Teenagers and adults who fly for fun want a camera drone that lives in a pocket or small bag. They unfold it, fly it indoors or in still air outdoors, watch its picture on a phone, and fold it away again. What is needed is a folding mini camera quadcopter. It must hold its height without help, so that a beginner can steer it, and it must be easy to see from below in dim light. It will land hard and often, and fingers will push its rotors about.

One switch must stop all four motors. The cell must be out of reach without a tool. The charging lead supplied gives 5 V from USB and ends in a two-pole plug of 1.25 mm pitch.

The maker is a consumer-electronics firm with moulding, presswork, machining, finishing, circuit assembly and final assembly in house or close by. It buys motors, cells, optics, springs and fasteners from catalogue suppliers.

| Target | Value |
|---|---|
| Yearly volume | 200,000 |
| Folded, blades turned in by hand | at most 75 x 75 x 35 mm |
| Open, over the turning propellers | at most 115 mm square |
| Flying mass | 25 g |
| Hover time with video on | 6 min |
| Control and video range, open air | 30 m |
| Picture | 640 x 480 |
| Full charge | within 60 min |
| Folding | stays open and folded by itself; at most 2 N at a rotor to move it |
| Hard landing on any one foot | 20 N |
| Finger pushing an open rotor sideways | 20 N |

# The design

**What the brief asks of the lift**

I start with lift and flight time, because they set the size of everything else. I expect about 28 g in the air, so each rotor carries 7 g in hover. It needs clearly more than that to climb and steer.

I choose a brushed coreless motor, 6 mm across and 15 mm long, with the propeller pressed straight on its 0.8 mm shaft. At 3.7 V it runs at 50,000 rpm unloaded, and 0.8 A gives about 0.5 mN·m. With a 43.4 mm propeller I estimate 11 g of lift at full power. Four give 44 g, or 1.6 times the weight. That figure needs a thrust stand.

Hover current scales roughly with lift: 0.8 x 7/11 = 0.51 A a motor, or 2.04 A for four. Camera board, controller and lamps add up to 0.38 A. Six minutes at 2.4 A takes 240 mAh, so a 200 mAh cell would stop at five minutes. I take a 250 mAh pouch cell, which gives 6.2 minutes if it is emptied.

A 35 mm propeller would make a smaller aircraft. For the same lift, though, ideal power rises as the diameter falls, here by 24%. Hover time drops to about 5.2 minutes, so I keep 43.4 mm.

**Four pods round a small body**

The rotor axes stand 57.2 mm apart, which leaves 13.8 mm between discs and makes the open aircraft 100.6 mm square. A rigid frame of that size can't meet the folded limit, so each motor sits in a pod on a swinging arm, 16.1 mm from a vertical pivot near a corner of the body.

The obvious fold is in mirrored pairs, two arms toward each other along a side. The pivots are 34.4 mm apart, so the two pod centres would end 34.4 - 2 x 16.1 = 2.2 mm apart, and the pods are 8.2 mm wide. They collide. Instead all four arms turn the same way, like a pinwheel, and each side receives one pod. They swing 118°, which is 17° short of parallel with the side. There the front pod still clears the lens bezel by 0.8 mm. Folded, the pods span 52 mm. With the blades turned roughly along their arms, the whole is about 64 mm square.

The cell is the heaviest single item, so it lies low, in a belly box that ends 4 mm above the floor. The camera board lies over it, and the flight board sits above that under the canopy. The camera looks out of the nose on the seam between the shells, so neither shell needs a side hole for it.

**A pivot that is also the shell fixing**

Separate steel pivot pins would add four pieces and still leave the shells to be fastened. I hang a 3 mm post from each corner of the upper shell and seat its end in an ear of the lower shell. A 1.4 x 5 mm tapping screw enters from below. These four screws close the body and complete the pivots. The post bottoms in the ear, so the screw never clamps the arm. The arm is 6.8 mm high in a 7.0 mm gap.

The arm must stay where it is put. Friction from a tightened screw would vary with each screw, and a separate spring would mean 800,000 more pieces a year. I mould an upright finger, 0.94 mm thick, into the arm's drum. Its V rib rides a curved wall in the upper shell and drops into a groove at each end. The finger is bent 0.36 mm on the wall and 0.2 mm in a groove. Each groove lies 1.5° beyond its stop, so the arm is pressed against the stop and doesn't rattle.

I estimate 9 mN·m to leave a groove, which is 9/16.1 = 0.56 N at the rotor axis. A stalled motor reacts with 1.4 mN·m, so it can't fold its own arm.

Pushed one way, an open arm just folds. Pushed the other way with 20 N, it puts 20 x 16.1 = 322 N·mm on its open stop. A heel on the arm takes this squarely against the end of the curved wall, which runs on in the lower shell, so the finger is spared.

**Moulded pieces**

At 200,000 a year the shells, arms, covers, feet, bezel and propellers are all injection moulded. Shells and arms are ABS, which is stiff enough and takes snaps and paint. Our moulders won't promise main walls under 0.9 mm, so the shells are 0.9 mm and most arm walls 1.05 mm. This costs mass. The nose hood is 8 mm wide and rises to 19.9 mm above the floor, which makes it about 0.9 mm thick round the camera's base. A hood 0.3 mm lower would have only 0.65 mm over the base and might not fill.

Each arm is split at 16.4 mm above the floor, so motor and leads drop in from above. The cover latches at the pod with a loop over a hook, and a tongue locates it in the beam. The tools for arm and cover need no slides.

The propellers are PA6, which is tough when a blade strikes something. They come in two hands so that the motor torques cancel. Three flats in the hub grip the shaft with 0.09 mm of interference over about 2.9 mm. The feet are translucent TPU and hold 3 mm lamps, so one piece is both landing pad and lamp cover.

**Power, boards and leads**

The small slide switch carries 0.3 A, but the aircraft draws about 3.6 A at full power. The switch therefore drives only the gate of a 20 A transistor, which feeds everything but the charger. A shunt lets the controller stop the motors when a propeller jams.

The charger sits on the flight board, so a plain 5 V lead is enough. At 0.37 A, 250 mAh takes 41 minutes plus the taper at the end. It reads the cell's thermistor. A barometer under open-cell foam gives height hold.

Four leads run through each arm, wrap round the bearing sleeve and end in a loop inside the body that rolls as the arm folds. The small plug that I use between the boards carries 0.5 A a pole and a motor draws 0.8 A, so I solder all sixteen leads. All arm and cell leads go to the underside of the flight board, which faces the assembler. The two radios each have a wire aerial of about 30 mm, a quarter wave at 2.4 GHz.

**Building it upside down**

Each arm is made up first: foot from below, then lamp, motor and cover from above. The upper shell lies upturned. Barometer foam, arms and flight board go in, two screws hold the board, and the arm leads are soldered. The camera board with its camera and bezel drops on two pins, and its link is plugged in. The cell is stuck into the lower shell and its leads are soldered with that shell lying alongside. Then the body closes with four screws, and the propellers are pressed on last. To change a cell, one removes the four screws and unsolders three leads.

**Check against the brief**

- Volume: suited to 200,000 a year; the shaped plastic pieces are moulded, and pads and film are die cut.
- Folded size: met, about 64 x 64 x 30.3 mm with the blades turned in.
- Open size: met, 100.6 mm.
- Mass: missed. I estimate 15 g for the body, 4 x 2.7 g for the arms and 4 x 0.5 g for the rotors, or 28 g against 25 g. The 0.9 mm wall is the main cause. Thinner walls would cost strength and a smaller cell would cost hover time, so before release the buyer must say whether 28 g, plus a little for stronger arms and shells, will do.
- Hover time: to be tested. 6.2 minutes assumes an emptied cell and 28 g, so the margin is thin. The controller lands at 3.15 V behind the switch, when the hovering cell itself still has 3.15 + 2.4 x 0.15 = 3.51 V, so some charge stays unused; 250 - 240 = 10 mAh would take the whole margin. Six minutes allow 2.5 A, which lifts (2.5 - 0.38) x 11/0.8 = 29 g, so if the stronger arms and shells add more than 1 g, this target is missed. I have to measure the charge left at landing and weigh the stronger pieces; if the time falls short, the cell and its belly box must grow.
- Range and height hold: to be tested.
- Picture: met; the module is run at 640 x 480.
- Charging: to be tested. The plug fits, and 41 minutes leaves room for the taper.
- Folding: to be tested; estimated 0.56 N against 2 N.
- 20 N on a foot, and 20 N sideways: both missed. I estimate 33 to 44 MPa at the worst spots, which is about the short-term yield of ABS. A lasting load on one foot should stay under 12 N. That leaves nothing in hand for frequent hard landings. Before release I have to work out how thick the arms and shells must be at those spots for the stress to lie well below yield, and whether the arms then still fold clear of the body. The model below doesn't have this yet, and the added mass will shorten the hover.
- Switch: met; it cuts the supply to all four motors.
- Cell access: met; it is behind four screws.
- Seen from below: four lamps; brightness to be tested.

Two more weak spots remain. At full power a nearly spent cell leaves the WiFi chip 3.7 - 3.6 x 0.15 - 0.06 = 3.1 V, and it needs 3.0 V. The controller therefore eases the motors and lands when the supply behind the switch falls to 3.15 V, which still gives the chip 3.15 - 0.06 = 3.09 V. The detent finger strains about 1.2% as it leaves a groove, so it needs a cycling test. It also stays bent 0.2 mm in a groove, where ABS creeps, so the force left after long storage has to be measured too; if the arm then works loose, the finger needs more preload.

design.py (build123d, millimetres) builds the pieces and their assembly, and ends with product, the parts list, where each made piece names the folder of its shop programs. Its other words: bodies: what moves as one, the first standing still; joins: how the copies of a body hold; joints: a tree, each at 0 in the pose drawn; holds_by: the pair that keeps a setting, or hand, or load; stops: copies that meet at the end of a range; followers: pushed along until they touch; cables: drawn only; order: each copy with the way it comes from, and how far; show: about six seconds of the product at work; limbs: a latch, tab or flap that bends as part of its piece; yearly: how many are made in a year; spec: the ratings, loads, sizes and flows of such a product; drives: what moves each axis; balances: it walks, flies, swims or balances. Part 1 of 2:

FILE: design.py
"""Folding mini camera quadcopter. The nose points to -y, its left side to +x."""
import functools
import math

from build123d import *


# ---- Layout
PIVOT = 17.2  # the fold pivots stand at x, y = +-PIVOT
ARM = 16.1  # pivot to rotor
FOLD = 118  # anticlockwise from above
WALL = 0.9
DRAFT = 1
SLOPE = math.tan(math.radians(DRAFT))
SEAM = 15.6  # between the shells
CORNERS = {"front right": 225, "front left": 315, "rear left": 45, "rear right": 135}  # heading of each open arm
BLADE_ANGLES = {"front right": 41, "front left": -42, "rear left": -42, "rear right": 41}
CLOCKWISE = ("front right", "rear left")

# ---- Canopy: a four-pointed star of flat facets
APEX = (0, 0, 25.9)
VALLEY = (8.6, 0, 23.6)
KNEE = (9, 9, 24)
SHOULDER = (11.9, 7, 23)
RIDGE_END = (13.4, 13.4, 21.7)
SCOOP_FOOT = (12.8, 0, 18.7)
SCOOP_SPREAD = 0.4  # the scoop's foot runs outward by so much a millimetre
LEDGE = 17.5  # top of the band round the canopy
NOSE, WAIST, HIP = 16, 14.4, (17.8, 14)  # the band in plan
HOOD_W, HOOD_TOP, ARCH_R, ARCH_OUT = 8, 19.9, 3.7, 0.6
SPOILER_W, SPOILER_TOP, SPOILER_EDGE = 18, 21.3, 14.1
BAY_W, BAY_BACK, TAIL_CHEEK_TOP = 11.4, 14.6, 19.2
LEVER_SLOT_W, LEVER_SLOT_TOP = 3.6, 18.3
PORT_W, PORT_BACK, PORT_CHEEK_W, PORT_CHEEK_OUT, PORT_CHEEK_TOP, PORT_SILL = 4.6, 11, 8.4, 15.3, 19.8, 14.4
TEETH, TOOTH_END = (8.5, 11.5), 14  # from each pivot along the next wall: they locate the lower shell and keep the leads out of the seam

# ---- Fold pivots
CROWN_R, CROWN_BASE, CROWN_TOP, CROWN_RIM = 5.3, 19.7, 21.9, 0.8
CONE_BASE, CONE_TOP, CONE_R, CONE_TIP_R, CONE_SIDES = 20.9, 23.7, 4.3, 1, 8
EAR_BASE, EAR_TOP = 11.3, 12.7
EAR_BOSS_R, EAR_BOSS_BASE = 2.4, 10.1  # under the ear, round the screw's head
WEB_R, WEB_BASE, WEB_ARC = 9, 11.4, (147, 215)  # ties each ear to the belly's corner
BULGE_R, BULGE_BASE, BULGE_TOP = 6.1, 13.4, 16.4
CHANNEL_R, CHANNEL_FLOOR, CHANNEL_ARC = 5.2, 14.15, (157, 288)  # the leads wrap in here as the arm folds
DRUM_R, DRUM_GAP = 4.25, 0.15
STOP_AT = -38  # the curved wall's end and the arm's heel meet on this radius, so the stop pushes along the wall
POST_D, POST_END, PIVOT_PLAY, SLEEVE_D = 3, 11.7, 0.2, 5.1
SLEEVE_FLAT = 2.35  # from the pivot, behind the detent's finger: the leads stay free when it bends
DRUM_RIB, DRUM_MOUTH = (17, 65), (140, 248)  # the arc that ties the sleeve to the drum's wall, and the arc left open for leads and finger
NOSE_AT, NOSE_R = 138, 1.3  # a second, round rib, over which the leads leave the drum

# ---- Detent: an upright finger in the drum's hidden side, with a V rib that rides the curved wall
FINGER_AT, FINGER_FACE = 207, (3.9, 4.1)  # its outer face leans out from root to tip
FINGER_ROWS = [(13.7, 1.15, 3.8), (13.9, 1, 3.7), (14.4, 0.94, 3.4), (19.5, 0.94, 1.6)]  # height, thickness, width
FINGER_BASE, FINGER_W, FINGER_TOP = FINGER_ROWS[0][0], FINGER_ROWS[0][2], FINGER_ROWS[-1][0]
DETENT_AT, DETENT_Z, DETENT_R = 203, 19, 0.4  # the rib's crest and its radius
DETENT_FLANK, DETENT_RIB_FLANK = 30, 60  # the slope of the grooves' flanks, and of the rib's
DETENT_LIFT, DETENT_PRELOAD = 0.36, 0.2  # the finger is bent so far on the wall, and in a groove
ARM_TURN = FINGER_AT - 180  # the arm's own axes stand square to its finger
GROOVE_LEAD = 1.5  # each groove lies so many degrees beyond its stop, so that the rib presses the arm against the stop

# ---- Lower shell
DECK = 12.9
BELLY_BASE, BELLY_TOP_SIZE, BELLY_BASE_SIZE, BELLY_CORNER, BELLY_EDGE = 4, (23, 31.8), (22.5, 30), 1.4, 0.7
VENTS, VENT_W, VENT_TOP, VENT_IN = (6, 11.1), 1.7, 7.3, 8.5
DECK_VENT_X, DECK_VENT_L = (10.3, 13), 7  # under each edge of the camera board

# ---- Arms
ARM_BASE, ARM_SEAM, ARM_TOP, BEAM_W, ARM_WALL = 12.8, 16.4, 19.6, 5.2, 1.05
ARM_FLOOR = ARM_BASE + ARM_WALL
POD_R, POD_BASE, POD_BASE_R, POD_KNEE, POD_KNEE_R, POD_TOP = 4.1, 3.6, 2.8, 9, 3.97, 25.3  # the least wall round the motor that fills
COLLAR_D, COLLAR_T = 4.8, 0.4  # the foot's collar, let into the pod, takes the landing
POD_FLOOR = POD_BASE + COLLAR_T + ARM_WALL
RIB_W, RIB_OUT, RIB_BASE, DUCT_W, DUCT_WALL = 3.1, 5.45, 6.4, 1.1, 0.95
WINDOW_W, WINDOW_SILL, WINDOW_CORNER = 3.4, 20.7, 0.8
LATCH_W, LATCH_IN, LATCH_T, LATCH_TOP = 5.4, 4.27, 0.97, 19.7
LATCH_ROOT, LATCH_LEG_IN = 14.3, 3.97
HOOK_W, HOOK_OUT, HOOK_BASE, HOOK_TOP, HOOK_PLAY = 2.9, 4.62, 16.9, 18.55, 0.1
TONGUE_X, TONGUE_DEPTH, ROOT_WALL = 8, 0.8, 1.55  # the beam's sides are stouter from the drum to the cover's tongue
DIMPLE_D, DIMPLE_DEPTH = 0.8, 0.2  # on top of the beam
FOOT_D, FOOT_END_R = 4.2, 1.7
BARB_D, BARB_H = 4.7, 0.5
PRESS, CRUSH, GLUE_GAP = 0.04, 0.09, 0.03  # CRUSH: on ribs, flats and soft pieces

# ---- Propellers
HUB_D, HUB_BASE, HUB_TOP, HUB_ROUND = 4.2, 25.8, 30.3, 1.1
PROP_R = 21.7
BLADE_PLAN = [(1.1, 1.6), (5, 2.5), (9.5, 3.5), (14, 3.9), (18, 3.4), (20.7, 1.9)]  # radius, half chord
BLADE_ROWS = [(0.8, 2.2, 28.1, 36), (6.2, 3.4, 28.2, 25), (11.6, 4.3, 28.3, 18), (17, 4.3, 28.4, 13), (22.4, 3.6, 28.5, 10)]  # radius, half width, height, pitch angle
BLADE_BLEND = 0.4  # into the hub
BLADE_T, BLADE_EDGE_T, BLADE_CAMBER = 0.75, 0.3, 0.04  # the least thickness that fills

# ---- Bought parts
MOTOR_D, MOTOR_L, MOTOR_NOSE_D, SHAFT_D, SHAFT_OUT = 6, 15, 2.2, 0.8, 5  # size 615
MOTOR_LIP = POD_TOP - ARM_WALL
MOTOR_TOP = MOTOR_LIP - 0.15
MOTOR_BASE = MOTOR_TOP - MOTOR_L
LED_D, LED_L, LED_FLANGE_D, LED_FLANGE_T, LED_PITCH, LED_LEG = 3, 4.2, 3.8, 1, 2.54, 0.6  # T-1 lamp
LED_Z = POD_FLOOR + BARB_H
SCREW_D, SCREW_L, SCREW_HEAD_D, SCREW_HEAD_H, PILOT_D, CLEAR_D = 1.4, 5, 2.7, 1.15, 1.1, 1.6
SCREW_SEAT = POST_END - WALL
CELL_T, CELL_W, CELL_L, CELL_END_L, CELL_END_T = 6.5, 20, 27, 4, 4  # size 652025 with its protection board
PAD_SIZE, PAD_T, PAD_CORNER = (17.5, 20), 0.5, 1.5
CELL_Z = BELLY_BASE + WALL + PAD_T
BEZEL_D, BEZEL_T, BEZEL_SPIGOT_D, BEZEL_NOTCHES = 5.6, 1, 5, 6
LENS_D, CAMERA_W, CAMERA_L = 3.1, 5.5, 2.6
CAMERA_BASE_W, CAMERA_BASE_L, CAMERA_CORNER = 6.5, 1.2, 0.4  # the standard 6.5 x 6.5 base of a 1/5 inch module, behind its lens holder
CAMERA_PLAY, CAMERA_END_PLAY = 0.1, 0.2  # round the base and before it
CAMERA_BACKSET = 1.3  # the bezel's spigot seats on the camera and leaves this gap for the nose wall
CAMERA_BACK = CAMERA_BACKSET + CAMERA_L - NOSE
RIBBON_W, RIBBON_T, RIBBON_IN = 9.5, 0.3, 2  # 18 ways at 0.5 mm
SWITCH_SIZE, SWITCH_Y, SWITCH_TRAVEL, LEVER_SIZE = (6.7, 2.6, 1.4), 11.6, 1.5, (1.3, 3, 0.8)
PORT_SIZE, PORT_MOUTH, PORT_PIN_X, PORT_PITCH, PORT_TAIL = (5.5, 4.25, 3.5), -14.6, -10.15, 1.25, 2.3  # Molex PicoBlade 53048-0210
LINK_SIZE, LINK_AT, LINK_PITCH = (2.7, 5.4, 1.75), (-0.8, 10.1), 0.8  # JST SUR, four poles
RIBBON_SOCKET_SIZE = (11, 3.8, 1)  # Hirose FH34SRJ, 18 ways
BAROMETER_SIZE, BAROMETER_AT, FOAM_SIZE, FOAM_CORNER = (2.5, 2, 0.95), (3, 5.4), (3.5, 3.5, 2), 0.5
FOAM_SQUEEZE = 0.3  # from each side, between the barometer and a rib of the canopy

# ---- Boards
BOARD_T, VIDEO_T = 0.8, 0.6
FLIGHT_Z, FLIGHT_HALF, FLIGHT_FRONT, FLIGHT_CORNER = 16, 11.6, -11.2, 1
FLIGHT_TAIL, FLIGHT_PORT_TAB = (-9.6, 4.7, 13.5), (4.3, 13.2)  # from x, to x, reach; width, reach
BOARD_SCREWS, BOARD_POST_D = [(-6.4, 0), (6.4, 0)], 3.2
BOARD_PINS, BOARD_PIN_D, BOARD_PIN_HOLE_D, BOARD_PIN_POST_D = [(0, -7.4), (0, 5.9)], 1.1, 1.3, 2.2
LEAD_LAND_ALONG, LEAD_LAND_IN, LEAD_LAND_PITCH = 8, 6.9, 1.2  # four lands for each arm on the board's open face, measured from the pivot
CELL_LANDS = [(x, 12) for x in (-8.2, -5.4, -3.5)]  # plus, minus and thermistor, on the same face
RADIO_AERIAL_HOLE, VIDEO_AERIAL_HOLE, AERIAL_HOLE_D = (10.6, -2.3), (11.3, 2.6), 0.6
VIDEO_Z, VIDEO_W, VIDEO_FRONT, VIDEO_REAR = DECK + WALL, 24.4, -9, 7.2
VIDEO_PINS, VIDEO_EAR = [(-12.9, -5.8), (12.9, 5.8)], 1.4
VIDEO_NOTCH = (3.7, 4.4)  # depth and width, clear of the charge socket's tails
VIDEO_LINK_PADS = [(6.2 + 1.2 * k, 6) for k in range(4)]
FILM_SIZE, FILM_T, FILM_CORNER = (17, 15.5), 0.1, 1

MOTOR_WIRE, LAMP_WIRE, CELL_WIRE, LINK_WIRE = 0.5, 0.25, 0.85, 0.4
LEAD_Z, LEAD_RUN, LEAD_LOOP = (15.35, 15.35, 14.95, 14.45), 3.8, 13.4  # an arm's four leads: their heights, and how far in and along their loop lies
ON_BASE = (Align.CENTER, Align.CENTER, Align.MIN)
PIVOTS = [Rot(0, 0, heading) * Pos(PIVOT * math.sqrt(2), 0, 0) for heading in CORNERS.values()]  # +X along the open arm
ARMS = dict(zip(CORNERS, PIVOTS))


def level(z):
    return Plane.XY.offset(z)


def polar(radius, angle):
    return radius * math.cos(math.radians(angle)), radius * math.sin(math.radians(angle))


SLEEVE_AT = polar(-PIVOT_PLAY / 2, DETENT_AT)  # off centre: the finger presses the bore against the post, and the play costs it none of its preload


def turned(profile, arc=(0, 360), x=0):
    """A body of revolution about a vertical axis at x, from (radius, z) points."""
    with BuildPart() as ring:
        with BuildSketch(Plane.XZ.rotated((0, 0, arc[0]))):
            Polygon(*profile, align=None)
        revolve(axis=Axis.Z, revolution_arc=arc[1] - arc[0])
    return ring.part.moved(Pos(x, 0, 0))


def sector(inner, outer, z0, z1, arc=(0, 360), x=0):
    return turned([(inner, z0), (outer, z0), (outer, z1), (inner, z1)], arc, x)


def block(x0, x1, y0, y1, z0, z1, draft=DRAFT):
    """A box with its full size at z0, which narrows toward z1."""
    with BuildPart() as box:
        with BuildSketch(Plane((0, 0, z0), x_dir=(1, 0, 0), z_dir=(0, 0, z1 - z0))):
            with Locations(((x0 + x1) / 2, math.copysign(1, z1 - z0) * (y0 + y1) / 2)):
                Rectangle(x1 - x0, y1 - y0)
        extrude(amount=abs(z1 - z0), taper=draft)
    return box.part


def past_stop(z0, z1, draft=0.6):
    """What lies on the arm's side of the open stop's face, with draft from z0 to z1."""
    return block(0, 2 * CROWN_R, 0, CROWN_R, z0, z1, draft).rotate(Axis.Z, STOP_AT)


def vee(crest, flank, radius):
    """In plan, a V that points along +X, with its round crest at x = crest and its flanks so many degrees from the tangent."""
    tip, depth = crest + radius * (1 / math.cos(math.radians(flank)) - 1), 1.5
    half = depth / math.tan(math.radians(flank))
    with BuildSketch() as plan:
        Polygon((tip, 0), (tip - depth, half), (tip - depth, -half), align=None)
        fillet(plan.vertices().sort_by(Axis.X)[-1], radius)
    return plan.sketch


# ======== Shells
@functools.cache
def swing():
    """What a beam sweeps between its two stops, in its pivot's frame."""
    half, reach = BEAM_W / 2, 2 * CROWN_R
    folded = lambda along: tuple(Vector(along, half).rotate(Axis.Z, FOLD))[:2]
    with BuildSketch() as area:
        Polygon((0, -half), (reach, -half), polar(1.5 * reach, FOLD / 2), folded(reach), folded(0), align=None)
    return area.sketch


@functools.cache
def outline(inset=0):
    """The body in plan, at the seam."""
    with BuildSketch() as plan:
        Polygon((HIP[1], -NOSE), (HIP[0], -HIP[1]), (WAIST, 0), HIP, (HIP[1], NOSE),
                (-HIP[1], NOSE), (-HIP[0], HIP[1]), (-WAIST, 0), (-HIP[0], -HIP[1]), (-HIP[1], -NOSE), align=None)
        with Locations(*PIVOTS):
            add(swing(), mode=Mode.SUBTRACT)
        if inset:
            offset(amount=-inset, kind=Kind.INTERSECTION)
    return plan.sketch


def wall_prism(inset, z):
    """The outline drawn from the seam to z, with draft."""
    rim = [edge @ 0 for edge in outline(inset).face().outer_wire().order_edges()]
    lean = abs(z - SEAM) * SLOPE / NOSE
    with BuildPart() as prism:
        for height, size in ((SEAM, 1), (z, 1 - lean)):
            with BuildSketch(level(height)):
                Polygon(*[(p.X * size, p.Y * size) for p in rim], align=None)
        loft(ruled=True)
    return prism.part


def facet(a, b, c, inset):
    normal = (Vector(b) - Vector(a)).cross(Vector(c) - Vector(a)).normalized()
    return Plane(a, z_dir=normal if normal.Z > 0 else -normal).offset(-inset)


@functools.cache
def star(inset=0):
    """The faceted canopy: an eighth of it is cut to its four facets, mirrored and repeated."""
    foot = Vector(SCOOP_FOOT)
    along = foot + Vector(SCOOP_SPREAD, 1, 0)
    with BuildPart() as eighth:
        with BuildSketch(level(SEAM)):
            Polygon((0, 0), (2 * PIVOT, 0), (PIVOT, PIVOT), align=None)
        extrude(amount=APEX[2])
        for corners in ((APEX, VALLEY, KNEE), (KNEE, SHOULDER, RIDGE_END), (VALLEY, foot, along), (foot, along, foot + Vector(-SLOPE, 0, 1))):
            split(bisect_by=facet(*corners, inset), keep=Keep.BOTTOM)
        mirror(about=Plane.XZ)
    with BuildPart() as whole:
        with PolarLocations(0, 4):
            add(eighth.part)
    return whole.part


def spoiler(inset=0):
    """The flat triangle that stands in the tail's scoop."""
    with BuildPart() as wedge:
        with BuildSketch(Plane.YZ):
            Polygon((VALLEY[0], SEAM), (BAY_BACK + 0.05 - inset, SEAM), (BAY_BACK - inset, TAIL_CHEEK_TOP - inset / 4),
                    (SPOILER_EDGE - inset, SPOILER_TOP - inset), (VALLEY[0], SPOILER_TOP - inset), align=None)
        extrude(amount=SPOILER_W / 2 - inset, both=True)
    return wedge.part


def nose_cylinder(radius, y0, y1):
    """A round on the camera's axis."""
    return Solid.make_cylinder(radius, y1 - y0, Plane((0, y0, SEAM), z_dir=(0, 1, 0)))


def camera_pocket():
    """Room for the camera's base, in the back of the hood"""
    half = CAMERA_BASE_W / 2 + CAMERA_PLAY
    lean = half * SLOPE
    with BuildPart() as pocket:
        add(block(-half - lean, half + lean, CAMERA_BACK - CAMERA_BASE_L - CAMERA_END_PLAY - lean, -VALLEY[0], SEAM, SEAM + half))
        fillet(pocket.edges().filter_by(Axis.Y).group_by(Axis.Z)[-1], CAMERA_CORNER + CAMERA_PLAY)
    return pocket.part


@functools.cache
def upper_room():
    """The hollow under the canopy."""
    with BuildPart() as room:
        add(star(WALL))
        add(wall_prism(WALL, LEDGE - WALL))
        add(spoiler(WALL))
        add(block(WALL - HOOD_W / 2 - 0.05, HOOD_W / 2 - WALL + 0.05, -NOSE, -VALLEY[0], SEAM, HOOD_TOP - WALL))
        add(camera_pocket())
        add(wall_prism(WALL, APEX[2]), mode=Mode.INTERSECT)
        add(block(-BAY_W / 2 - WALL, BAY_W / 2 + WALL, BAY_BACK + 0.05 - WALL, 2 * NOSE, SEAM, APEX[2], 0), mode=Mode.SUBTRACT)
    return room.part


def upper_openings():
    """Notches in the rim of the upper shell: lens, switch lever and charge socket."""
    return [nose_cylinder(BEZEL_SPIGOT_D / 2 + 0.05, -NOSE - 1, WALL + 0.5 - NOSE),
            block(-LEVER_SLOT_W / 2, LEVER_SLOT_W / 2, SWITCH_Y, NOSE + 0.5, SEAM, LEVER_SLOT_TOP),
            block(-PORT_CHEEK_OUT - 0.5, -VALLEY[0], -PORT_W / 2, PORT_W / 2, SEAM, FLIGHT_Z + BOARD_T + PORT_SIZE[2] + 0.15)]


@functools.cache
def crown():
    """The top of a pivot: rim, eight-sided cone, post, and the curved wall that stops the arm."""
    bore = DRUM_R + DRUM_GAP
    with BuildPart() as pivot:
        add(turned([(bore + 0.06, SEAM), (BULGE_R, SEAM), (BULGE_R - 0.02, BULGE_TOP - 0.2), (BULGE_R - 0.2, BULGE_TOP),
                    (CROWN_R + 0.05, BULGE_TOP), (CROWN_R, CROWN_BASE), (bore, CROWN_BASE)]))
        extrude(swing(), amount=ARM_SEAM, mode=Mode.SUBTRACT)
        extrude(swing().moved(Pos(0, 0, ARM_SEAM)), amount=CROWN_BASE - ARM_SEAM, taper=0.8 * DRAFT, mode=Mode.SUBTRACT)
        add([past_stop(ARM_SEAM, CROWN_BASE), past_stop(ARM_SEAM, SEAM, 0)], mode=Mode.SUBTRACT)
        add(turned([(CROWN_R - 0.06, SEAM), (2 * CROWN_R, SEAM), (2 * CROWN_R, CROWN_BASE), (CROWN_R, CROWN_BASE)], (FOLD, 222)), mode=Mode.SUBTRACT)  # no flange inside the body
        floor = bore + DETENT_LIFT - DETENT_PRELOAD + bore * math.radians(GROOVE_LEAD) * math.tan(math.radians(DETENT_FLANK))
        for angle in (DETENT_AT - GROOVE_LEAD, DETENT_AT + FOLD + GROOVE_LEAD):  # grooves for the open and the folded arm
            for z in (SEAM, CROWN_BASE):
                with BuildSketch(level(z)):
                    add(vee(floor + (DETENT_Z - z) * SLOPE, DETENT_FLANK, DETENT_R), rotation=angle)
            loft(ruled=True, mode=Mode.SUBTRACT)
        with BuildSketch(Plane.XZ) as rim:
            Polygon((0, CROWN_BASE), (CROWN_R, CROWN_BASE), (CROWN_R, CROWN_TOP), (CROWN_R - CROWN_RIM, CROWN_TOP),
                    (CROWN_R - CROWN_RIM - 0.1, CONE_BASE), (0, CONE_BASE), align=None)
            fillet(rim.vertices().group_by(Axis.Y)[-1], 0.3)
        revolve(axis=Axis.Z)
        for z, radius in ((CONE_BASE, CONE_R), (CONE_TOP, CONE_TIP_R)):
            with BuildSketch(level(z)):
                RegularPolygon(radius, CONE_SIDES)
        loft(ruled=True)
        add(turned([(POST_D / 2, CROWN_BASE), (3.2, CROWN_BASE), (3.15, CONE_BASE - 0.4), (POST_D / 2 + 0.04, CONE_BASE + 0.7)]), mode=Mode.SUBTRACT)  # cored out
        add(turned([(0, POST_END), (POST_D / 2 - 0.3, POST_END), (POST_D / 2 - 0.07, POST_END + 0.25), (POST_D / 2, CROWN_BASE), (0, CROWN_BASE)]))
        add(pilot(POST_END, SCREW_SEAT + SCREW_L + 0.8), mode=Mode.SUBTRACT)
    return pivot.part


def pilot(z0, z1):
    """A cored hole for a tapping screw, with its lead-in."""
    return turned([(0, z0), (SCREW_D / 2 + 0.05, z0), (PILOT_D / 2 + 0.02, z0 + 0.2), (PILOT_D / 2 + 0.02 - (z1 - z0) * SLOPE * 0.7, z1), (0, z1)])


def from_pivot(along, inward):
    """A place in a pivot's frame: so far along the wall on the arm's folding side, and so far in from the pivot, square to that wall."""
    return -(along + inward) / math.sqrt(2), (along - inward) / math.sqrt(2)


def tooth(x, y, heading):
    """A rib on the inside of the upper shell's wall at (x, y), which runs on past the seam. heading: into the body."""
    gap, depth, half = WALL + 0.05, 2 * WALL + 0.2, WALL / 2 + 0.15
    with BuildPart() as rib:
        add(block(WALL / 2, depth, -half, half, APEX[2], TOOTH_END, 0.5))
        with BuildSketch(Plane.XZ):
            Polygon((0, TOOTH_END), (gap + 0.3, TOOTH_END), (gap, TOOTH_END + 0.6), (gap, SEAM), (0, SEAM), align=None)
        extrude(amount=WALL, both=True, mode=Mode.SUBTRACT)
    return rib.part.moved(Pos(x, y) * Rot(0, 0, heading))


@functools.cache
def make_upper_shell():
    board_top, video_top = FLIGHT_Z + BOARD_T, VIDEO_Z + VIDEO_T
    with BuildPart() as shell:
        add(star())
        add(wall_prism(0, LEDGE))
        add(spoiler())
        add(block(-HOOD_W / 2, HOOD_W / 2, -NOSE - 1, -VALLEY[0], SEAM, HOOD_TOP))
        add(block(-SPOILER_W / 2 - 1, SPOILER_W / 2 + 1, SPOILER_EDGE - 1, NOSE + 1, SEAM, TAIL_CHEEK_TOP))
        add(wall_prism(0, APEX[2] + 1), mode=Mode.INTERSECT)
        add(block(-BAY_W / 2, BAY_W / 2, BAY_BACK - 0.03, NOSE + 1, TAIL_CHEEK_TOP + 0.2, SEAM + WALL), mode=Mode.SUBTRACT)  # bay for the switch
        add(block(-PORT_CHEEK_OUT, -PORT_BACK, -PORT_CHEEK_W / 2, PORT_CHEEK_W / 2, SEAM, PORT_CHEEK_TOP, 3))
        add(split(nose_cylinder(ARCH_R - 0.1, -NOSE - ARCH_OUT, 0.5 - NOSE), level(SEAM), Keep.TOP, mode=Mode.PRIVATE))  # brow over the lens
        add(nose_cylinder(BEZEL_D / 2 + 0.05, -NOSE - 1, -NOSE), mode=Mode.SUBTRACT)
        add(upper_room(), mode=Mode.SUBTRACT)
        add(upper_openings(), mode=Mode.SUBTRACT)
        add(block(-PORT_CHEEK_OUT - 1, -PORT_BACK, -PORT_W / 2 + 0.1, PORT_W / 2 - 0.1, PORT_CHEEK_TOP, APEX[2], 0), mode=Mode.SUBTRACT)
        with Locations(*PIVOTS):
            add(sector(0, CROWN_R - 0.4, SEAM, APEX[2]), mode=Mode.SUBTRACT)
            add(crown())
        with BuildPart(mode=Mode.PRIVATE) as posts:  # for the two boards and the barometer's foam
            with Locations(*[(x, y, board_top) for x, y in BOARD_SCREWS]):
                Cone(BOARD_POST_D / 2, BOARD_POST_D / 2 + 0.1, APEX[2] - board_top, align=ON_BASE)
            with Locations(*[(x, y, board_top) for x, y in BOARD_PINS]):
                Cone(BOARD_PIN_POST_D / 2, BOARD_PIN_POST_D / 2 + 0.1, APEX[2] - board_top, align=ON_BASE)
            with Locations(BAROMETER_AT):
                add(block(-1.4, 1.4, -0.62, 0.62, APEX[2], board_top + BAROMETER_SIZE[2] + FOAM_SIZE[2] - 2 * FOAM_SQUEEZE))
            with Locations(*[(x, y, video_top) for x, y in VIDEO_PINS]):
                Cone(BOARD_PIN_POST_D / 2 - 0.1, BOARD_PIN_POST_D / 2, APEX[2] - video_top, align=ON_BASE)
            with Locations(*PIVOTS):  # backs the folded stop and the detent's groove
                add(turned([(CROWN_R - 0.2, SEAM), (CROWN_R + 0.4, SEAM), (CROWN_R + 0.5, APEX[2]), (CROWN_R - 0.2, APEX[2])], (FOLD + 37, DETENT_AT + 16)))
            flare = (HIP[0] - WAIST) / HIP[1]
            with PolarLocations(0, 2):
                for along in TEETH:
                    add(tooth(along - PIVOT, -NOSE, 90))
                    add(tooth(WAIST + (PIVOT - along) * flare, along - PIVOT, 180 + math.degrees(math.atan(flare))))
            add(star(WALL / 2) + wall_prism(WALL / 2, LEDGE - WALL / 2) + block(-PIVOT, PIVOT, -PIVOT, PIVOT, DECK, SEAM, 0), mode=Mode.INTERSECT)
            for places, end, shoulder in ((BOARD_PINS, SEAM, board_top), (VIDEO_PINS, VIDEO_Z + 0.05, video_top)):
                with Locations(*places):
                    add(turned([(0, end), (BOARD_PIN_D / 2 - 0.2, end), (BOARD_PIN_D / 2, end + 0.25), (BOARD_PIN_D / 2, shoulder), (0, shoulder)]))
            with Locations(*BOARD_SCREWS):
                add(pilot(board_top, board_top + 6), mode=Mode.SUBTRACT)
        add(posts.part)
    return shell.part


def belly(inset=0):
    """The cell's box, from its floor to the deck."""
    with BuildPart() as box:
        for z, (w, l) in ((BELLY_BASE + inset, BELLY_BASE_SIZE), (DECK + inset, BELLY_TOP_SIZE)):
            with BuildSketch(level(z)):
                RectangleRounded(w - 2 * inset, l - 2 * inset, BELLY_CORNER + inset)  # stouter in the corners, where the ears bear on it
        loft(ruled=True)
        if not inset:
            fillet(box.edges().group_by(Axis.Z)[0], BELLY_EDGE)
    return box.part


@functools.cache
def lower_room():
    """The hollow of the lower shell, with the seats of the four drums."""
    with BuildPart() as room:
        add(wall_prism(WALL, DECK + WALL))
        add(belly(WALL))
        with Locations(*PIVOTS):
            add(turned([(0, EAR_TOP), (DRUM_R + DRUM_GAP, EAR_TOP), (DRUM_R + DRUM_GAP + 0.04, SEAM), (0, SEAM)]))
            add(sector(DRUM_R, CHANNEL_R, CHANNEL_FLOOR, SEAM, CHANNEL_ARC))
            add(turned([(0, POST_END), (POST_D / 2 - 0.02, POST_END), (POST_D / 2 - 0.01, EAR_TOP - 0.15), (POST_D / 2 + 0.15, EAR_TOP), (0, EAR_TOP)]))  # the post's socket
        with PolarLocations(0, 2):
            add(block(*DECK_VENT_X, -DECK_VENT_L / 2, DECK_VENT_L / 2, DECK + WALL, DECK))
        add(block(-PORT_CHEEK_OUT - 0.5, -VALLEY[0], -PORT_W / 2, PORT_W / 2, SEAM, PORT_SILL))  # the charge lamp shines out here
    return room.part


@functools.cache
def make_lower_shell():
    with BuildPart() as ear:
        add(turned([(0, EAR_TOP), (CROWN_R, EAR_TOP), (CROWN_R, BULGE_BASE), (BULGE_R - 0.04, BULGE_BASE), (BULGE_R, SEAM), (0, SEAM)]))
        add(past_stop(ARM_SEAM, EAR_TOP), mode=Mode.SUBTRACT)
        with BuildSketch(Plane.XZ) as plate:
            Polygon((0, EAR_BOSS_BASE), (EAR_BOSS_R, EAR_BOSS_BASE), (CROWN_R - 0.7, EAR_BASE), (CROWN_R, EAR_BASE), (CROWN_R, EAR_TOP), (0, EAR_TOP), align=None)
            fillet(plate.vertices().sort_by_distance((CROWN_R, EAR_BASE, 0))[0], 0.3)
        revolve(axis=Axis.Z)
        add(turned([(DRUM_R, WEB_BASE), (WEB_R - 1, WEB_BASE), (WEB_R, DECK + 0.1), (DRUM_R, DECK + 0.1)], WEB_ARC))
        extrude(swing().moved(Pos(0, 0, EAR_TOP)), amount=SEAM, mode=Mode.SUBTRACT)
    with BuildPart() as shell:
        add(wall_prism(0, DECK))
        add(belly())
        add(block(-PORT_CHEEK_OUT, -PORT_BACK, -PORT_CHEEK_W / 2, PORT_CHEEK_W / 2, SEAM, BULGE_BASE, 3))
        with Locations(*PIVOTS):
            add(ear.part)
        add(lower_room(), mode=Mode.SUBTRACT)
        with Locations(*PIVOTS):  # the screw's counterbore
            add(turned([(0, EAR_BOSS_BASE), (SCREW_HEAD_D / 2 + 0.15, EAR_BOSS_BASE), (SCREW_HEAD_D / 2 + 0.1, SCREW_SEAT),
                        (CLEAR_D / 2, SCREW_SEAT), (CLEAR_D / 2, SEAM), (0, SEAM)]), mode=Mode.SUBTRACT)
        add(nose_cylinder(BEZEL_SPIGOT_D / 2 + 0.05, -NOSE - 1, WALL + 0.5 - NOSE), mode=Mode.SUBTRACT)
        for y in VENTS:
            with PolarLocations(0, 2):
                add(block(VENT_IN, WAIST, y - VENT_W / 2, y + VENT_W / 2, BELLY_BASE - 0.1, VENT_TOP), mode=Mode.SUBTRACT)
        for side in (-1, 1):  # ribs that clock the camera
            with BuildSketch(Plane.YZ.offset(side * (CAMERA_W / 2 + 0.1 + WALL / 2))):
                Polygon((0.5 - NOSE, SEAM), (1.4 - NOSE, SEAM), (2.2 - NOSE, SEAM - 1), (2.3 - NOSE, BELLY_BASE + WALL / 2), (1.5 - NOSE, BELLY_BASE + WALL / 2),
                        (0.5 - NOSE, DECK), align=None)
            extrude(amount=WALL / 2, both=True)
    return shell.part


# ======== Arms: drawn about the pivot, along +X, at their height above the floor
def beam(inset, z):
    """The beam from the arm's seam to z."""
    return block(0, ARM, inset - BEAM_W / 2, BEAM_W / 2 - inset, ARM_SEAM, z)


def drum(inset, z):
    radius = DRUM_R - inset
    return turned([(0, ARM_SEAM), (radius, ARM_SEAM), (radius - abs(z - ARM_SEAM) * SLOPE, z), (0, z)])


def heel(reach, z):
    """The gusset between beam and drum whose face meets the open stop, from the arm's seam to z."""
    return turned([(0, ARM_SEAM), (reach, ARM_SEAM), (reach - abs(z - ARM_SEAM) * SLOPE, z), (0, z)], (STOP_AT - 5, -20)) & past_stop(ARM_SEAM, z)


def finger_face(z):
    """How far out the finger's outer face lies at z."""
    return FINGER_FACE[0] + (FINGER_FACE[1] - FINGER_FACE[0]) * (z - FINGER_BASE) / (FINGER_TOP - FINGER_BASE)


def before_finger():
    """What lies outside the finger, up to the crest of its rib."""
    with BuildPart() as space:
        for z, half in ((ARM_BASE - 1, FINGER_W / 2 + 0.5), (DETENT_Z, FINGER_W / 2)):
            with BuildSketch(level(z)):
                Polygon((finger_face(z), -half), (2 * DRUM_R - z * SLOPE, -half), (2 * DRUM_R - z * SLOPE, half), (finger_face(z), half), align=None)
        loft(ruled=True)
    return space.part.rotate(Axis.Z, FINGER_AT)


def finger():
    """The detent's spring, drawn unbent. It bends toward the post and is stiff sideways, so the arm leaves a groove as easily one way as the other."""
    crest, back = DRUM_R + DRUM_GAP + DETENT_LIFT, FINGER_FACE[0] + 0.1
    with BuildPart() as rib:
        extrude(vee(crest, DETENT_RIB_FLANK, DETENT_R).moved(Pos(0, 0, ARM_SEAM)), amount=FINGER_TOP - ARM_SEAM)
        with BuildSketch(Plane.XZ):  # the slope on top leads it into the groove at assembly
            Polygon((back, DETENT_Z - 1.6), (crest + 0.1, DETENT_Z - 0.1), (crest + 0.1, DETENT_Z + 0.1), (crest - 0.4, FINGER_TOP), (back, FINGER_TOP), align=None)
        extrude(amount=DRUM_R, both=True, mode=Mode.INTERSECT)
    with BuildPart() as spring:
        for z, thickness, width in FINGER_ROWS:
            with BuildSketch(level(z)) as row:
                with Locations(polar(finger_face(z), (DETENT_AT - FINGER_AT) * (z - FINGER_BASE) / (FINGER_TOP - FINGER_BASE))):  # its tip lies behind the rib
                    Rectangle(thickness, width, align=(Align.MAX, Align.CENTER))
                fillet(row.vertices(), 0.3)
        loft(ruled=True)
        add(rib.part, rotation=(0, 0, DETENT_AT - FINGER_AT))
    return spring.part.rotate(Axis.Z, FINGER_AT)


def sleeve():
    """The bearing, as long as the drum; it also keeps the leads from the post"""
    with BuildPart() as bearing:
        with Locations((*SLEEVE_AT, FINGER_BASE)):
            Cone(SLEEVE_D / 2, SLEEVE_D / 2 - 0.055, ARM_TOP - FINGER_BASE, align=ON_BASE)
        add(block(-DRUM_R, SLEEVE_FLAT, -DRUM_R, DRUM_R, FINGER_BASE, ARM_TOP, 0.55).rotate(Axis.Z, FINGER_AT), mode=Mode.INTERSECT)
    return bearing.part


def journal():
    """The sleeve's bore, with a lead-in at each end."""
    r = (POST_D + PIVOT_PLAY) / 2
    return turned([(0, ARM_BASE), (r + 0.1, ARM_BASE), (r - 0.06, ARM_BASE + 0.15), (r, ARM_TOP - 0.15), (r + 0.15, ARM_TOP), (0, ARM_TOP)]).moved(Pos(*SLEEVE_AT))


@functools.cache
def arm_room():
    """The inside of an arm: motor seat, lamp room, duct, beam and drum, and the leads' way out."""
    with BuildPart() as room:
        add(beam(ARM_WALL, ARM_FLOOR))
        add(block(0, TONGUE_X - ARM_WALL / 2 - 0.05, -BEAM_W, BEAM_W, ARM_FLOOR, ARM_SEAM, 0), mode=Mode.SUBTRACT)  # the step holds the cover's hook in the latch
        add(beam(ROOT_WALL, ARM_FLOOR))
        add(sector(0, POD_R - 0.05, ARM_FLOOR, ARM_SEAM, x=ARM), mode=Mode.SUBTRACT)
        add(drum(ARM_WALL, ARM_FLOOR))
        add(sector(0, DRUM_R + 0.5, ARM_FLOOR, ARM_SEAM, DRUM_MOUTH))
        add(block(1, DRUM_R + 0.3, -FINGER_W / 2 - 0.3, FINGER_W / 2 + 0.3, ARM_SEAM, FINGER_BASE).rotate(Axis.Z, FINGER_AT))
        add(sector(0, DRUM_R - ARM_WALL / 2, ARM_FLOOR, ARM_SEAM, DRUM_RIB), mode=Mode.SUBTRACT)
        with Locations((*polar(DRUM_R - 0.07 - NOSE_R, NOSE_AT), ARM_FLOOR)):
            Cylinder(NOSE_R, ARM_SEAM - ARM_FLOOR, align=ON_BASE, mode=Mode.SUBTRACT)
        add(turned([(0, POD_FLOOR), (BARB_D / 2 + 0.06, POD_FLOOR), (MOTOR_D / 2 - 0.35, MOTOR_BASE), (MOTOR_D / 2 + 0.02, MOTOR_BASE),
                    (MOTOR_D / 2 + 0.085, ARM_SEAM - 0.3), (MOTOR_D / 2 + 0.2, ARM_SEAM), (0, ARM_SEAM)], x=ARM))
        with Locations((ARM, 0, MOTOR_BASE)):  # crush ribs that grip the motor
            with PolarLocations((MOTOR_D - CRUSH) / 2 + 0.5, 3):
                add(turned([(0, 0), (0.5, 0), (0.5, 2.8), (0.3, 3.8), (0, 3.8)]), mode=Mode.SUBTRACT)
        add(block(ARM - RIB_OUT + DUCT_WALL, ARM, -DUCT_W / 2 - 0.08, DUCT_W / 2 + 0.08, ARM_SEAM, RIB_BASE + DUCT_WALL, 0.5))
    return room.part


def latch_window():
    return block(ARM + 2, ARM + LATCH_IN + 2, -HOOK_W / 2 - 0.2, HOOK_W / 2 + 0.2, ARM_BASE, HOOK_TOP + HOOK_PLAY)


def latch_face(inner, z0, z1, grow=0):
    """From the pod's axis out to the loop's inner or outer face, which follows the pod between the legs and is flat on them."""
    radius, flat = (size + (0 if inner else LATCH_T) for size in (LATCH_IN, LATCH_LEG_IN))
    with BuildPart() as within:
        for z, more in ((z0, 0), (z1, grow)):
            with BuildSketch(level(z)):
                with Locations((ARM, 0)):
                    Circle(radius + more)
                    Rectangle(2 * (flat + more), 2 * LATCH_W)
        loft(ruled=True)
    return within.part


@functools.cache
def make_arm():
    with BuildPart() as latch:  # a loop that springs over the cover's hook
        with BuildSketch(Plane.YZ.offset(ARM)) as front:
            Polygon((-LATCH_W / 2, ARM_BASE), (LATCH_W / 2, ARM_BASE), (LATCH_W / 2, ARM_SEAM), (LATCH_W / 2 - 0.05, LATCH_TOP),
                    (0.05 - LATCH_W / 2, LATCH_TOP), (-LATCH_W / 2, ARM_SEAM), align=None)
            fillet(front.vertices().group_by(Axis.Y)[-1], 0.7)
        extrude(amount=2 * POD_R)
        add(latch_face(False, ARM_SEAM, LATCH_TOP, -0.03) + latch_face(False, ARM_SEAM, ARM_BASE, -0.035), mode=Mode.INTERSECT)
        add(latch_face(True, LATCH_ROOT, LATCH_TOP, 0.045), mode=Mode.SUBTRACT)
        add(turned([(0, LATCH_TOP - 0.35), (LATCH_IN, LATCH_TOP - 0.35), (LATCH_IN + 0.25, LATCH_TOP), (0, LATCH_TOP)], x=ARM), mode=Mode.SUBTRACT)  # lead-in
        add(turned([(0, ARM_BASE), (2 * POD_R, ARM_BASE), (2 * POD_R, LATCH_ROOT), (POD_R + 1.5, LATCH_ROOT), (POD_R - 0.2, LATCH_ROOT - 1.2), (0, LATCH_ROOT - 1.2)], x=ARM), mode=Mode.SUBTRACT)
        add(latch_window(), mode=Mode.SUBTRACT)
    with BuildPart() as arm:
        with BuildSketch(Plane.XZ.shift_origin((ARM, 0, 0))):  # pod
            with BuildLine():
                side = Polyline((POD_BASE_R - 0.2, POD_BASE), (0, POD_BASE), (0, ARM_SEAM), (POD_R, ARM_SEAM), (POD_KNEE_R, POD_KNEE))
                Spline(side @ 1, (POD_BASE_R + 0.6, POD_BASE + 1.4), side @ 0, tangents=[(-0.02, -1), (-1, -0.4)])
            make_face()
        revolve(axis=Axis((ARM, 0, 0), (0, 0, 1)))
        add(beam(0, ARM_BASE))
        add(drum(0, ARM_BASE))
        add(heel(BULGE_R - 0.1, ARM_BASE))
        add(block(ARM - RIB_OUT, ARM, -RIB_W / 2 - 0.05, RIB_W / 2 + 0.05, ARM_BASE, RIB_BASE, 0.6))  # hollow rib for the leads
        add(latch.part)
        add(arm_room(), mode=Mode.SUBTRACT)
        add(before_finger(), mode=Mode.SUBTRACT)
        add(finger())
        add(sleeve())
        add(journal(), mode=Mode.SUBTRACT)
        add(sector(0, FOOT_D / 2, POD_BASE, POD_KNEE, x=ARM), mode=Mode.SUBTRACT)
        add(sector(0, COLLAR_D / 2 + 0.05, POD_BASE, POD_BASE + COLLAR_T, x=ARM), mode=Mode.SUBTRACT)
    with BuildPart() as squared:
        add(arm.part, rotation=(0, 0, -ARM_TURN))
    return squared.part

@functools.cache
def cover_room():
    """The inside of an arm cover."""
    with BuildPart() as room:
        add(beam(ARM_WALL + 0.35, ARM_TOP - ARM_WALL))  # stouter sides than the arm's, as no lead runs here
        add(sector(0, POD_R - 0.05, ARM_SEAM, ARM_TOP, x=ARM), mode=Mode.SUBTRACT)
        add(sector(0, DRUM_R, ARM_SEAM, ARM_TOP), mode=Mode.SUBTRACT)  # the drum's wall runs on across the beam
        add(drum(ARM_WALL, ARM_TOP - ARM_WALL))
        with Locations((*SLEEVE_AT, ARM_SEAM)):  # fits over the arm's sleeve
            Cone(SLEEVE_D / 2 + 0.1, SLEEVE_D / 2, ARM_TOP - ARM_SEAM, align=ON_BASE)
        gap = FINGER_W / 2
        add(block(0, DRUM_R + 0.5, -gap, gap, ARM_SEAM, ARM_TOP, 5).rotate(Axis.Z, FINGER_AT))  # room for the detent's finger
        add(turned([(0, ARM_SEAM), (MOTOR_D / 2 + 0.2, ARM_SEAM), (MOTOR_D / 2 + 0.075, ARM_SEAM + 0.3), (MOTOR_D / 2, MOTOR_LIP), (0, MOTOR_LIP)], x=ARM))
    return room.part


def hook():
    with BuildPart() as barb:
        add(turned([(POD_R - 0.1, HOOK_BASE), (HOOK_OUT, HOOK_TOP - 0.4), (HOOK_OUT, HOOK_TOP), (POD_R - 0.1, HOOK_TOP)], (-45, 45), ARM))
        add(block(ARM, ARM + 2 * POD_R, -HOOK_W / 2, HOOK_W / 2, ARM_SEAM, ARM_TOP, 0), mode=Mode.INTERSECT)
    return barb.part


@functools.cache
def make_arm_cover():
    with BuildPart() as windows:  # formed from above, outside the ring that holds the motor down
        with BuildSketch(Plane.YZ) as opening:
            Polygon((-WINDOW_W / 2, WINDOW_SILL), (WINDOW_W / 2, WINDOW_SILL), (WINDOW_W / 2 + 0.08, POD_TOP + 1), (-WINDOW_W / 2 - 0.08, POD_TOP + 1), align=None)
            fillet(opening.vertices().group_by(Axis.Y)[0], WINDOW_CORNER)
        extrude(amount=2 * POD_R)
        add(sector(0, MOTOR_D / 2 - 0.05, ARM_TOP, POD_TOP + 2), mode=Mode.SUBTRACT)
    with BuildPart() as cover:
        add(turned([(0, ARM_SEAM), (POD_R, ARM_SEAM), (POD_R - 0.09, POD_TOP), (0, POD_TOP)], x=ARM))
        fillet(cover.edges().group_by(Axis.Z)[-1], 0.4)
        with Locations((ARM, 0)):
            with PolarLocations(0, 4, 45):
                add(windows.part, mode=Mode.SUBTRACT)
        add(beam(0, ARM_TOP))
        add(drum(0, ARM_TOP))
        add(heel(CROWN_R, ARM_TOP))
        add(hook())
        add(cover_room(), mode=Mode.SUBTRACT)
        add(sector(0, MOTOR_NOSE_D / 2 + 0.5, ARM_TOP, POD_TOP, x=ARM), mode=Mode.SUBTRACT)
        with BuildSketch(Plane.YZ.offset(TONGUE_X)):  # a cross rib whose tongue locates it in the beam and keeps the leads down
            face, roof = BEAM_W / 2 - ARM_WALL - 0.05, ARM_TOP - ARM_WALL / 2
            half = [(face + 0.3, roof), (face + 0.3, ARM_SEAM), (face, ARM_SEAM), (face, ARM_SEAM - TONGUE_DEPTH + 0.3), (face - 0.25, ARM_SEAM - TONGUE_DEPTH)]
            Polygon(*half, *[(-y, z) for y, z in half[::-1]], align=None)
        extrude(amount=ARM_WALL / 2, both=True)
        add(sector(0, DIMPLE_D / 2, ARM_TOP - DIMPLE_DEPTH, ARM_TOP, x=TONGUE_X), mode=Mode.SUBTRACT)
    return cover.part


def make_foot():
    """A soft, smoked cap over the lamp. It snaps into the pod from below, and the lamp then locks its barb."""
    r, bore, collar, tip = FOOT_D / 2, (LED_D - CRUSH) / 2, POD_BASE + COLLAR_T, LED_Z - LED_L - 0.2
    with BuildPart() as foot:
        with BuildSketch(Plane.XZ) as profile:
            Polygon((0, 0), (r, 0), (r, POD_BASE), (COLLAR_D / 2, POD_BASE), (COLLAR_D / 2, collar), (r, collar), (r, POD_FLOOR), (BARB_D / 2, POD_FLOOR + 0.15),
                    (r - 0.05, LED_Z), (bore, LED_Z), (bore, tip), (0, tip), align=None)
            fillet(profile.vertices().sort_by_distance((FOOT_D / 2, 0, 0))[0], FOOT_END_R)
            fillet(profile.vertices().sort_by_distance((bore, tip, 0))[0], bore - 0.1)
        revolve(axis=Axis.Z)
    return foot.part


# ======== Propellers
def camber_line(row, hand, widen=1):
    """Trailing edge, middle and leading edge of a blade section, as (y, z)."""
    _, half, z, pitch = row
    rise, arch = half * math.tan(math.radians(pitch)), 2 * half * BLADE_CAMBER
    return [(hand * half * k, z + rise * k + arch * (0.5 - k * k)) for k in (-widen, 0, widen)]


def propeller(hand):
    """hand: 1 turns anticlockwise from above, -1 clockwise."""
    with BuildPart() as blade:
        for row in BLADE_ROWS:
            line = camber_line(row, hand)
            upper, lower = ([(y, z + way * t / 2) for (y, z), t in zip(line, (BLADE_EDGE_T, BLADE_T, BLADE_EDGE_T))] for way in (1, -1))
            with BuildSketch(Plane.YZ.offset(row[0])):
                with BuildLine():
                    Spline(*upper)
                    Line(upper[2], lower[2])
                    Spline(*lower[::-1])
                    Line(lower[0], upper[0])
                make_face()
        loft()
        with BuildSketch(level(HUB_BASE - 1)):
            with BuildLine():
                edge = Spline(*BLADE_PLAN, (PROP_R, 0), *[(r, -half) for r, half in BLADE_PLAN[::-1]])
                Line(edge @ 1, edge @ 0)
            make_face()
        extrude(amount=HUB_TOP - HUB_BASE + 2, dir=(0, 0, 1), mode=Mode.INTERSECT)
    with BuildPart() as prop:
        add(sector(0, HUB_D / 2, HUB_BASE, HUB_TOP))
        fillet(prop.edges().group_by(Axis.Z)[-1], HUB_ROUND)
        chamfer(prop.edges().group_by(Axis.Z)[0], 0.3)
        with PolarLocations(0, 2):
            add(blade.part)
        roots = prop.edges().filter_by(GeomType.BSPLINE).filter_by(lambda edge: math.hypot((edge @ 0.5).X, (edge @ 0.5).Y) < HUB_D / 2 + 0.01)
        fillet(roots, BLADE_BLEND)
        with BuildSketch(level(HUB_BASE)):  # three flats grip the shaft and yield into the room between them
            Circle(SHAFT_D / 2 + 0.08)
            RegularPolygon((SHAFT_D - CRUSH) / 2, 3, major_radius=False, mode=Mode.INTERSECT)
        extrude(amount=MOTOR_TOP + SHAFT_OUT - HUB_BASE, mode=Mode.SUBTRACT)
        add(turned([(0, HUB_BASE), (SHAFT_D / 2 + 0.2, HUB_BASE), (SHAFT_D / 2 - 0.1, HUB_BASE + 0.4), (0, HUB_BASE + 0.4)]), mode=Mode.SUBTRACT)
    return prop.part


@functools.cache
def make_propeller_ccw():
    return propeller(1)


@functools.cache
def make_propeller_cw():
    return propeller(-1)


# ======== Camera: drawn about its axis, +Z forward, z = 0 on the outside of the nose
def make_bezel():
    with BuildPart() as bezel:
        Cylinder(BEZEL_D / 2, BEZEL_T, align=ON_BASE)
        chamfer(bezel.edges().group_by(Axis.Z)[-1], 0.2)
        with Locations((0, 0, BEZEL_T)):
            with PolarLocations(BEZEL_D / 2, BEZEL_NOTCHES, 30):
                Box(0.7, 1, 0.8, mode=Mode.SUBTRACT)
        bore, seat = LENS_D / 2 + GLUE_GAP, -CAMERA_BACKSET
        add(turned([(0, seat), (BEZEL_SPIGOT_D / 2 - 0.15, seat), (BEZEL_SPIGOT_D / 2, seat + 0.2), (BEZEL_SPIGOT_D / 2, 0), (0, 0)]))
        add(turned([(0, seat), (bore + 0.15, seat), (bore, seat + 0.2), (bore, BEZEL_T - 0.2), (bore + 0.2, BEZEL_T), (0, BEZEL_T)]), mode=Mode.SUBTRACT)
    return bezel.part


def make_camera():
    with BuildPart() as camera:
        with Locations((0, 0, -CAMERA_BACKSET - CAMERA_L)):
            Box(CAMERA_W, CAMERA_W, CAMERA_L, align=ON_BASE)
            Box(CAMERA_BASE_W, CAMERA_BASE_W, CAMERA_BASE_L, align=ON_BASE)
        fillet(camera.edges().filter_by(Axis.Z), CAMERA_CORNER)
        add(sector(0, LENS_D / 2, -CAMERA_BACKSET, BEZEL_T - 0.6))
    return camera.part


def make_lens():
    with BuildPart() as lens:
        with BuildSketch(Plane.XZ):
            with BuildLine():
                rim = Polyline((0, BEZEL_T - 0.05), (0, BEZEL_T - 0.6), (LENS_D / 2 - 0.05, BEZEL_T - 0.6), (LENS_D / 2 - 0.05, BEZEL_T - 0.45))
                TangentArc(rim @ 0, rim @ 1, tangent=(1, 0))
            make_face()
        revolve(axis=Axis.Z)
    return lens.part


def make_ribbon():
    """Behind the sensor, then aft into its socket; drawn in the body's frame."""
    back, z = CAMERA_BACK, VIDEO_Z - RIBBON_SOCKET_SIZE[2] / 2 - RIBBON_T / 2
    with BuildPart() as ribbon:
        with BuildSketch(level(z)):
            side = [(CAMERA_W / 2, back), (CAMERA_W / 2, back + 0.8), (RIBBON_W / 2, VIDEO_FRONT - 0.6), (RIBBON_W / 2, VIDEO_FRONT + RIBBON_IN)]
            Polygon(*side, *[(-x, y) for x, y in side[::-1]], align=None)
        extrude(amount=RIBBON_T)
        add(block(-CAMERA_W / 2, CAMERA_W / 2, back, back + RIBBON_T, z, SEAM + CAMERA_W / 2 - 0.3, 0))
    return ribbon.part


# ======== Boards, pads and film
def lead_land(corner, k):
    """Where an arm's lead is soldered to the flight board: k is 0 and 1 for the lamp's plus and minus, 2 and 3 for the motor's."""
    return tuple((ARMS[corner] * Pos(*from_pivot(LEAD_LAND_ALONG, LEAD_LAND_IN + k * LEAD_LAND_PITCH))).position)[:2]


PORT_PINS = [(PORT_PIN_X, way * PORT_PITCH / 2) for way in (1, -1)]


def make_flight_board():
    with BuildPart() as board:
        with BuildSketch() as plan:
            with Locations((0, (FLIGHT_HALF + FLIGHT_FRONT) / 2)):
                Rectangle(2 * FLIGHT_HALF, FLIGHT_HALF - FLIGHT_FRONT)
            chamfer(plan.vertices(), FLIGHT_CORNER)
            with Locations((FLIGHT_TAIL[0], 0)):
                Rectangle(FLIGHT_TAIL[1] - FLIGHT_TAIL[0], FLIGHT_TAIL[2], align=(Align.MIN, Align.MIN))
            Rectangle(*FLIGHT_PORT_TAB[::-1], align=(Align.MAX, Align.CENTER))
            fillet(plan.vertices(), 0.5)
            with Locations(*BOARD_SCREWS):
                Circle(CLEAR_D / 2, mode=Mode.SUBTRACT)
            with Locations(*BOARD_PINS):
                Circle(BOARD_PIN_HOLE_D / 2, mode=Mode.SUBTRACT)
            with Locations(RADIO_AERIAL_HOLE):
                Circle(AERIAL_HOLE_D / 2, mode=Mode.SUBTRACT)
            with Locations(*PORT_PINS):
                Circle(0.25, mode=Mode.SUBTRACT)
        extrude(amount=BOARD_T)
    return board.part


def make_camera_board():
    with BuildPart() as board:
        with BuildSketch() as plan:
            with Locations((0, (VIDEO_FRONT + VIDEO_REAR) / 2)):
                Rectangle(VIDEO_W, VIDEO_REAR - VIDEO_FRONT)
            with Locations((-VIDEO_W / 2, 0)):
                Rectangle(2 * VIDEO_NOTCH[0], VIDEO_NOTCH[1], mode=Mode.SUBTRACT)
            with Locations(*VIDEO_PINS):
                Rectangle(2 * VIDEO_EAR, 2 * VIDEO_EAR)
            fillet(plan.vertices(), 0.5)
            with Locations(*VIDEO_PINS):
                Circle(BOARD_PIN_HOLE_D / 2, mode=Mode.SUBTRACT)
            with Locations(VIDEO_AERIAL_HOLE):
                Circle(AERIAL_HOLE_D / 2, mode=Mode.SUBTRACT)
        extrude(amount=VIDEO_T)
    return board.part


def die_cut(size, thickness, corner):
    with BuildPart() as pad:
        with BuildSketch():
            RectangleRounded(*size, corner)
        extrude(amount=thickness)
    return pad.part


def make_cell_pad():
    return die_cut(PAD_SIZE, PAD_T, PAD_CORNER)


def make_barometer_foam():
    return die_cut(FOAM_SIZE[:2], FOAM_SIZE[2], FOAM_CORNER)


def make_insulating_film():
    return die_cut(FILM_SIZE, FILM_T, FILM_CORNER)


# ======== Bought parts
def make_motor_can():
    """Can, end cap, and the tubular magnet on its front bush; z = 0 on the front face."""
    r, bush = MOTOR_D / 2, SHAFT_D / 2 + 0.03
    with BuildPart() as can:
        add(sector(0, r, -MOTOR_L, 0))
        fillet(can.edges().group_by(Axis.Z)[-1], 0.3)
        add(sector(0, MOTOR_NOSE_D / 2, 0, 0.5))
        add(turned([(1.2, -0.5), (r - 0.3, -0.5), (r - 0.3, 2 - MOTOR_L), (0, 2 - MOTOR_L), (0, 3.8 - MOTOR_L),
                    (r - 0.85, 3.8 - MOTOR_L), (r - 0.85, -1.2), (1.2, -1.2)]), mode=Mode.SUBTRACT)
        add(sector(0, bush, 1.5 - MOTOR_L, 0.5), mode=Mode.SUBTRACT)
        add(sector(0, r - 0.4, -MOTOR_L, 0.2 - MOTOR_L), mode=Mode.SUBTRACT)
    return can.part


def make_motor_rotor():
    """Shaft, commutator disc and cup winding."""
    r, shaft = MOTOR_D / 2, SHAFT_D / 2
    with BuildPart() as rotor:
        add(turned([(0, 1.6 - MOTOR_L), (shaft, 1.6 - MOTOR_L), (shaft, 2.5 - MOTOR_L), (r - 0.42, 2.5 - MOTOR_L), (r - 0.42, -1.4), (r - 0.73, -1.4),
                    (r - 0.73, 3.4 - MOTOR_L), (0.8, 3.4 - MOTOR_L), (0.8, 3.75 - MOTOR_L), (shaft, 3.75 - MOTOR_L), (shaft, SHAFT_OUT), (0, SHAFT_OUT)]))
        chamfer(rotor.edges().group_by(Axis.Z)[-1], 0.1)
    return rotor.part


def make_led():
    """Dome down, z = 0 under the flange, legs trimmed."""
    with BuildPart() as led:
        add(sector(0, LED_D / 2, -LED_L, 0))
        fillet(led.edges().group_by(Axis.Z)[0], LED_D / 2 - 0.05)
        Cylinder(LED_FLANGE_D / 2, LED_FLANGE_T, align=ON_BASE)
        with Locations((0, 0, LED_FLANGE_T)):
            with GridLocations(1, LED_PITCH, 1, 2):
                Box(0.5, 0.5, LED_LEG, align=ON_BASE)
    return led.part


def make_screw():
    with BuildPart() as screw:
        Cylinder(SCREW_HEAD_D / 2, SCREW_HEAD_H, align=ON_BASE)
        fillet(screw.edges().group_by(Axis.Z)[-1], 0.5)
        add(turned([(0, -SCREW_L), (0.15, -SCREW_L), (SCREW_D / 2, 1.1 - SCREW_L), (SCREW_D / 2, 0), (0, 0)]))
        with Locations((0, 0, SCREW_HEAD_H)):
            with PolarLocations(0, 2, 0, 180):
                Box(1.4, 0.35, 1.2, mode=Mode.SUBTRACT)
    return screw.part


def make_cell():
    with BuildPart() as cell:
        with Locations((0, -CELL_END_L / 2)):
            Box(CELL_W, CELL_L - CELL_END_L, CELL_T, align=ON_BASE)
        fillet(cell.edges(), 1.2)
    return cell.part


def make_cell_end():
    """The cell's protection board under its tape."""
    with BuildPart() as end:
        with Locations((0, (CELL_L - CELL_END_L) / 2, 1.2)):
            Box(CELL_W - 1.5, CELL_END_L, CELL_END_T, align=ON_BASE)
        fillet(end.faces().sort_by(Axis.Y)[-1].edges(), 0.6)
    return end.part


def make_switch_case():
    with BuildPart() as case:
        Box(*SWITCH_SIZE, align=ON_BASE)
        with Locations((0, SWITCH_SIZE[1] / 2, SWITCH_SIZE[2] / 2)):
            Box(LEVER_SIZE[0] + SWITCH_TRAVEL, 1, LEVER_SIZE[2] + 0.06, mode=Mode.SUBTRACT)
            with Locations((0, -1, 0)):
                Box(LEVER_SIZE[0] + SWITCH_TRAVEL + 1.5, 1.26, LEVER_SIZE[2] + 0.06, mode=Mode.SUBTRACT)
    return case.part


def make_switch_slider():
    with BuildPart() as slider:
        with Locations((0, SWITCH_SIZE[1] / 2 - 1, SWITCH_SIZE[2] / 2)):
            Box(LEVER_SIZE[0] + 1.4, 1.2, LEVER_SIZE[2])
            Box(LEVER_SIZE[0], LEVER_SIZE[1] + 1, LEVER_SIZE[2], align=(Align.CENTER, Align.MIN, Align.CENTER))
    return slider.part


def make_charge_socket():
    """Its mouth is at x = 0 and faces -x."""
    length, width, height = PORT_SIZE
    with BuildPart() as socket:
        Box(length, width, height, align=(Align.MIN, Align.CENTER, Align.MIN))
        with Locations((0, 0, height / 2)):
            Box(6.4, width - 1, height - 1.1, mode=Mode.SUBTRACT)
        with Locations((0, 0, height)):
            Box(3, 1.6, 1.2, mode=Mode.SUBTRACT)  # keyway
        for x, y in PORT_PINS:
            with Locations((1, y, height / 2)):
                Box(3, 0.32, 0.32, align=(Align.MIN, Align.CENTER, Align.CENTER))
            with Locations((x - PORT_MOUTH, y, -PORT_TAIL)):
                Cylinder(0.2, PORT_TAIL, align=ON_BASE)
    return socket.part


def make_link_socket():
    """Hangs under the flight board, mouth toward +x."""
    length, width, height = LINK_SIZE
    with BuildPart() as socket:
        with Locations((0, 0, -height / 2)):
            Box(length, width, height)
            with Locations((length / 2, 0, 0)):
                Box(3.6, width - 1.4, height - 0.6, mode=Mode.SUBTRACT)
        with Locations((length / 2, 0, -height)):
            Box(3.6, 0.8, 0.8, mode=Mode.SUBTRACT)  # keyway
    return socket.part
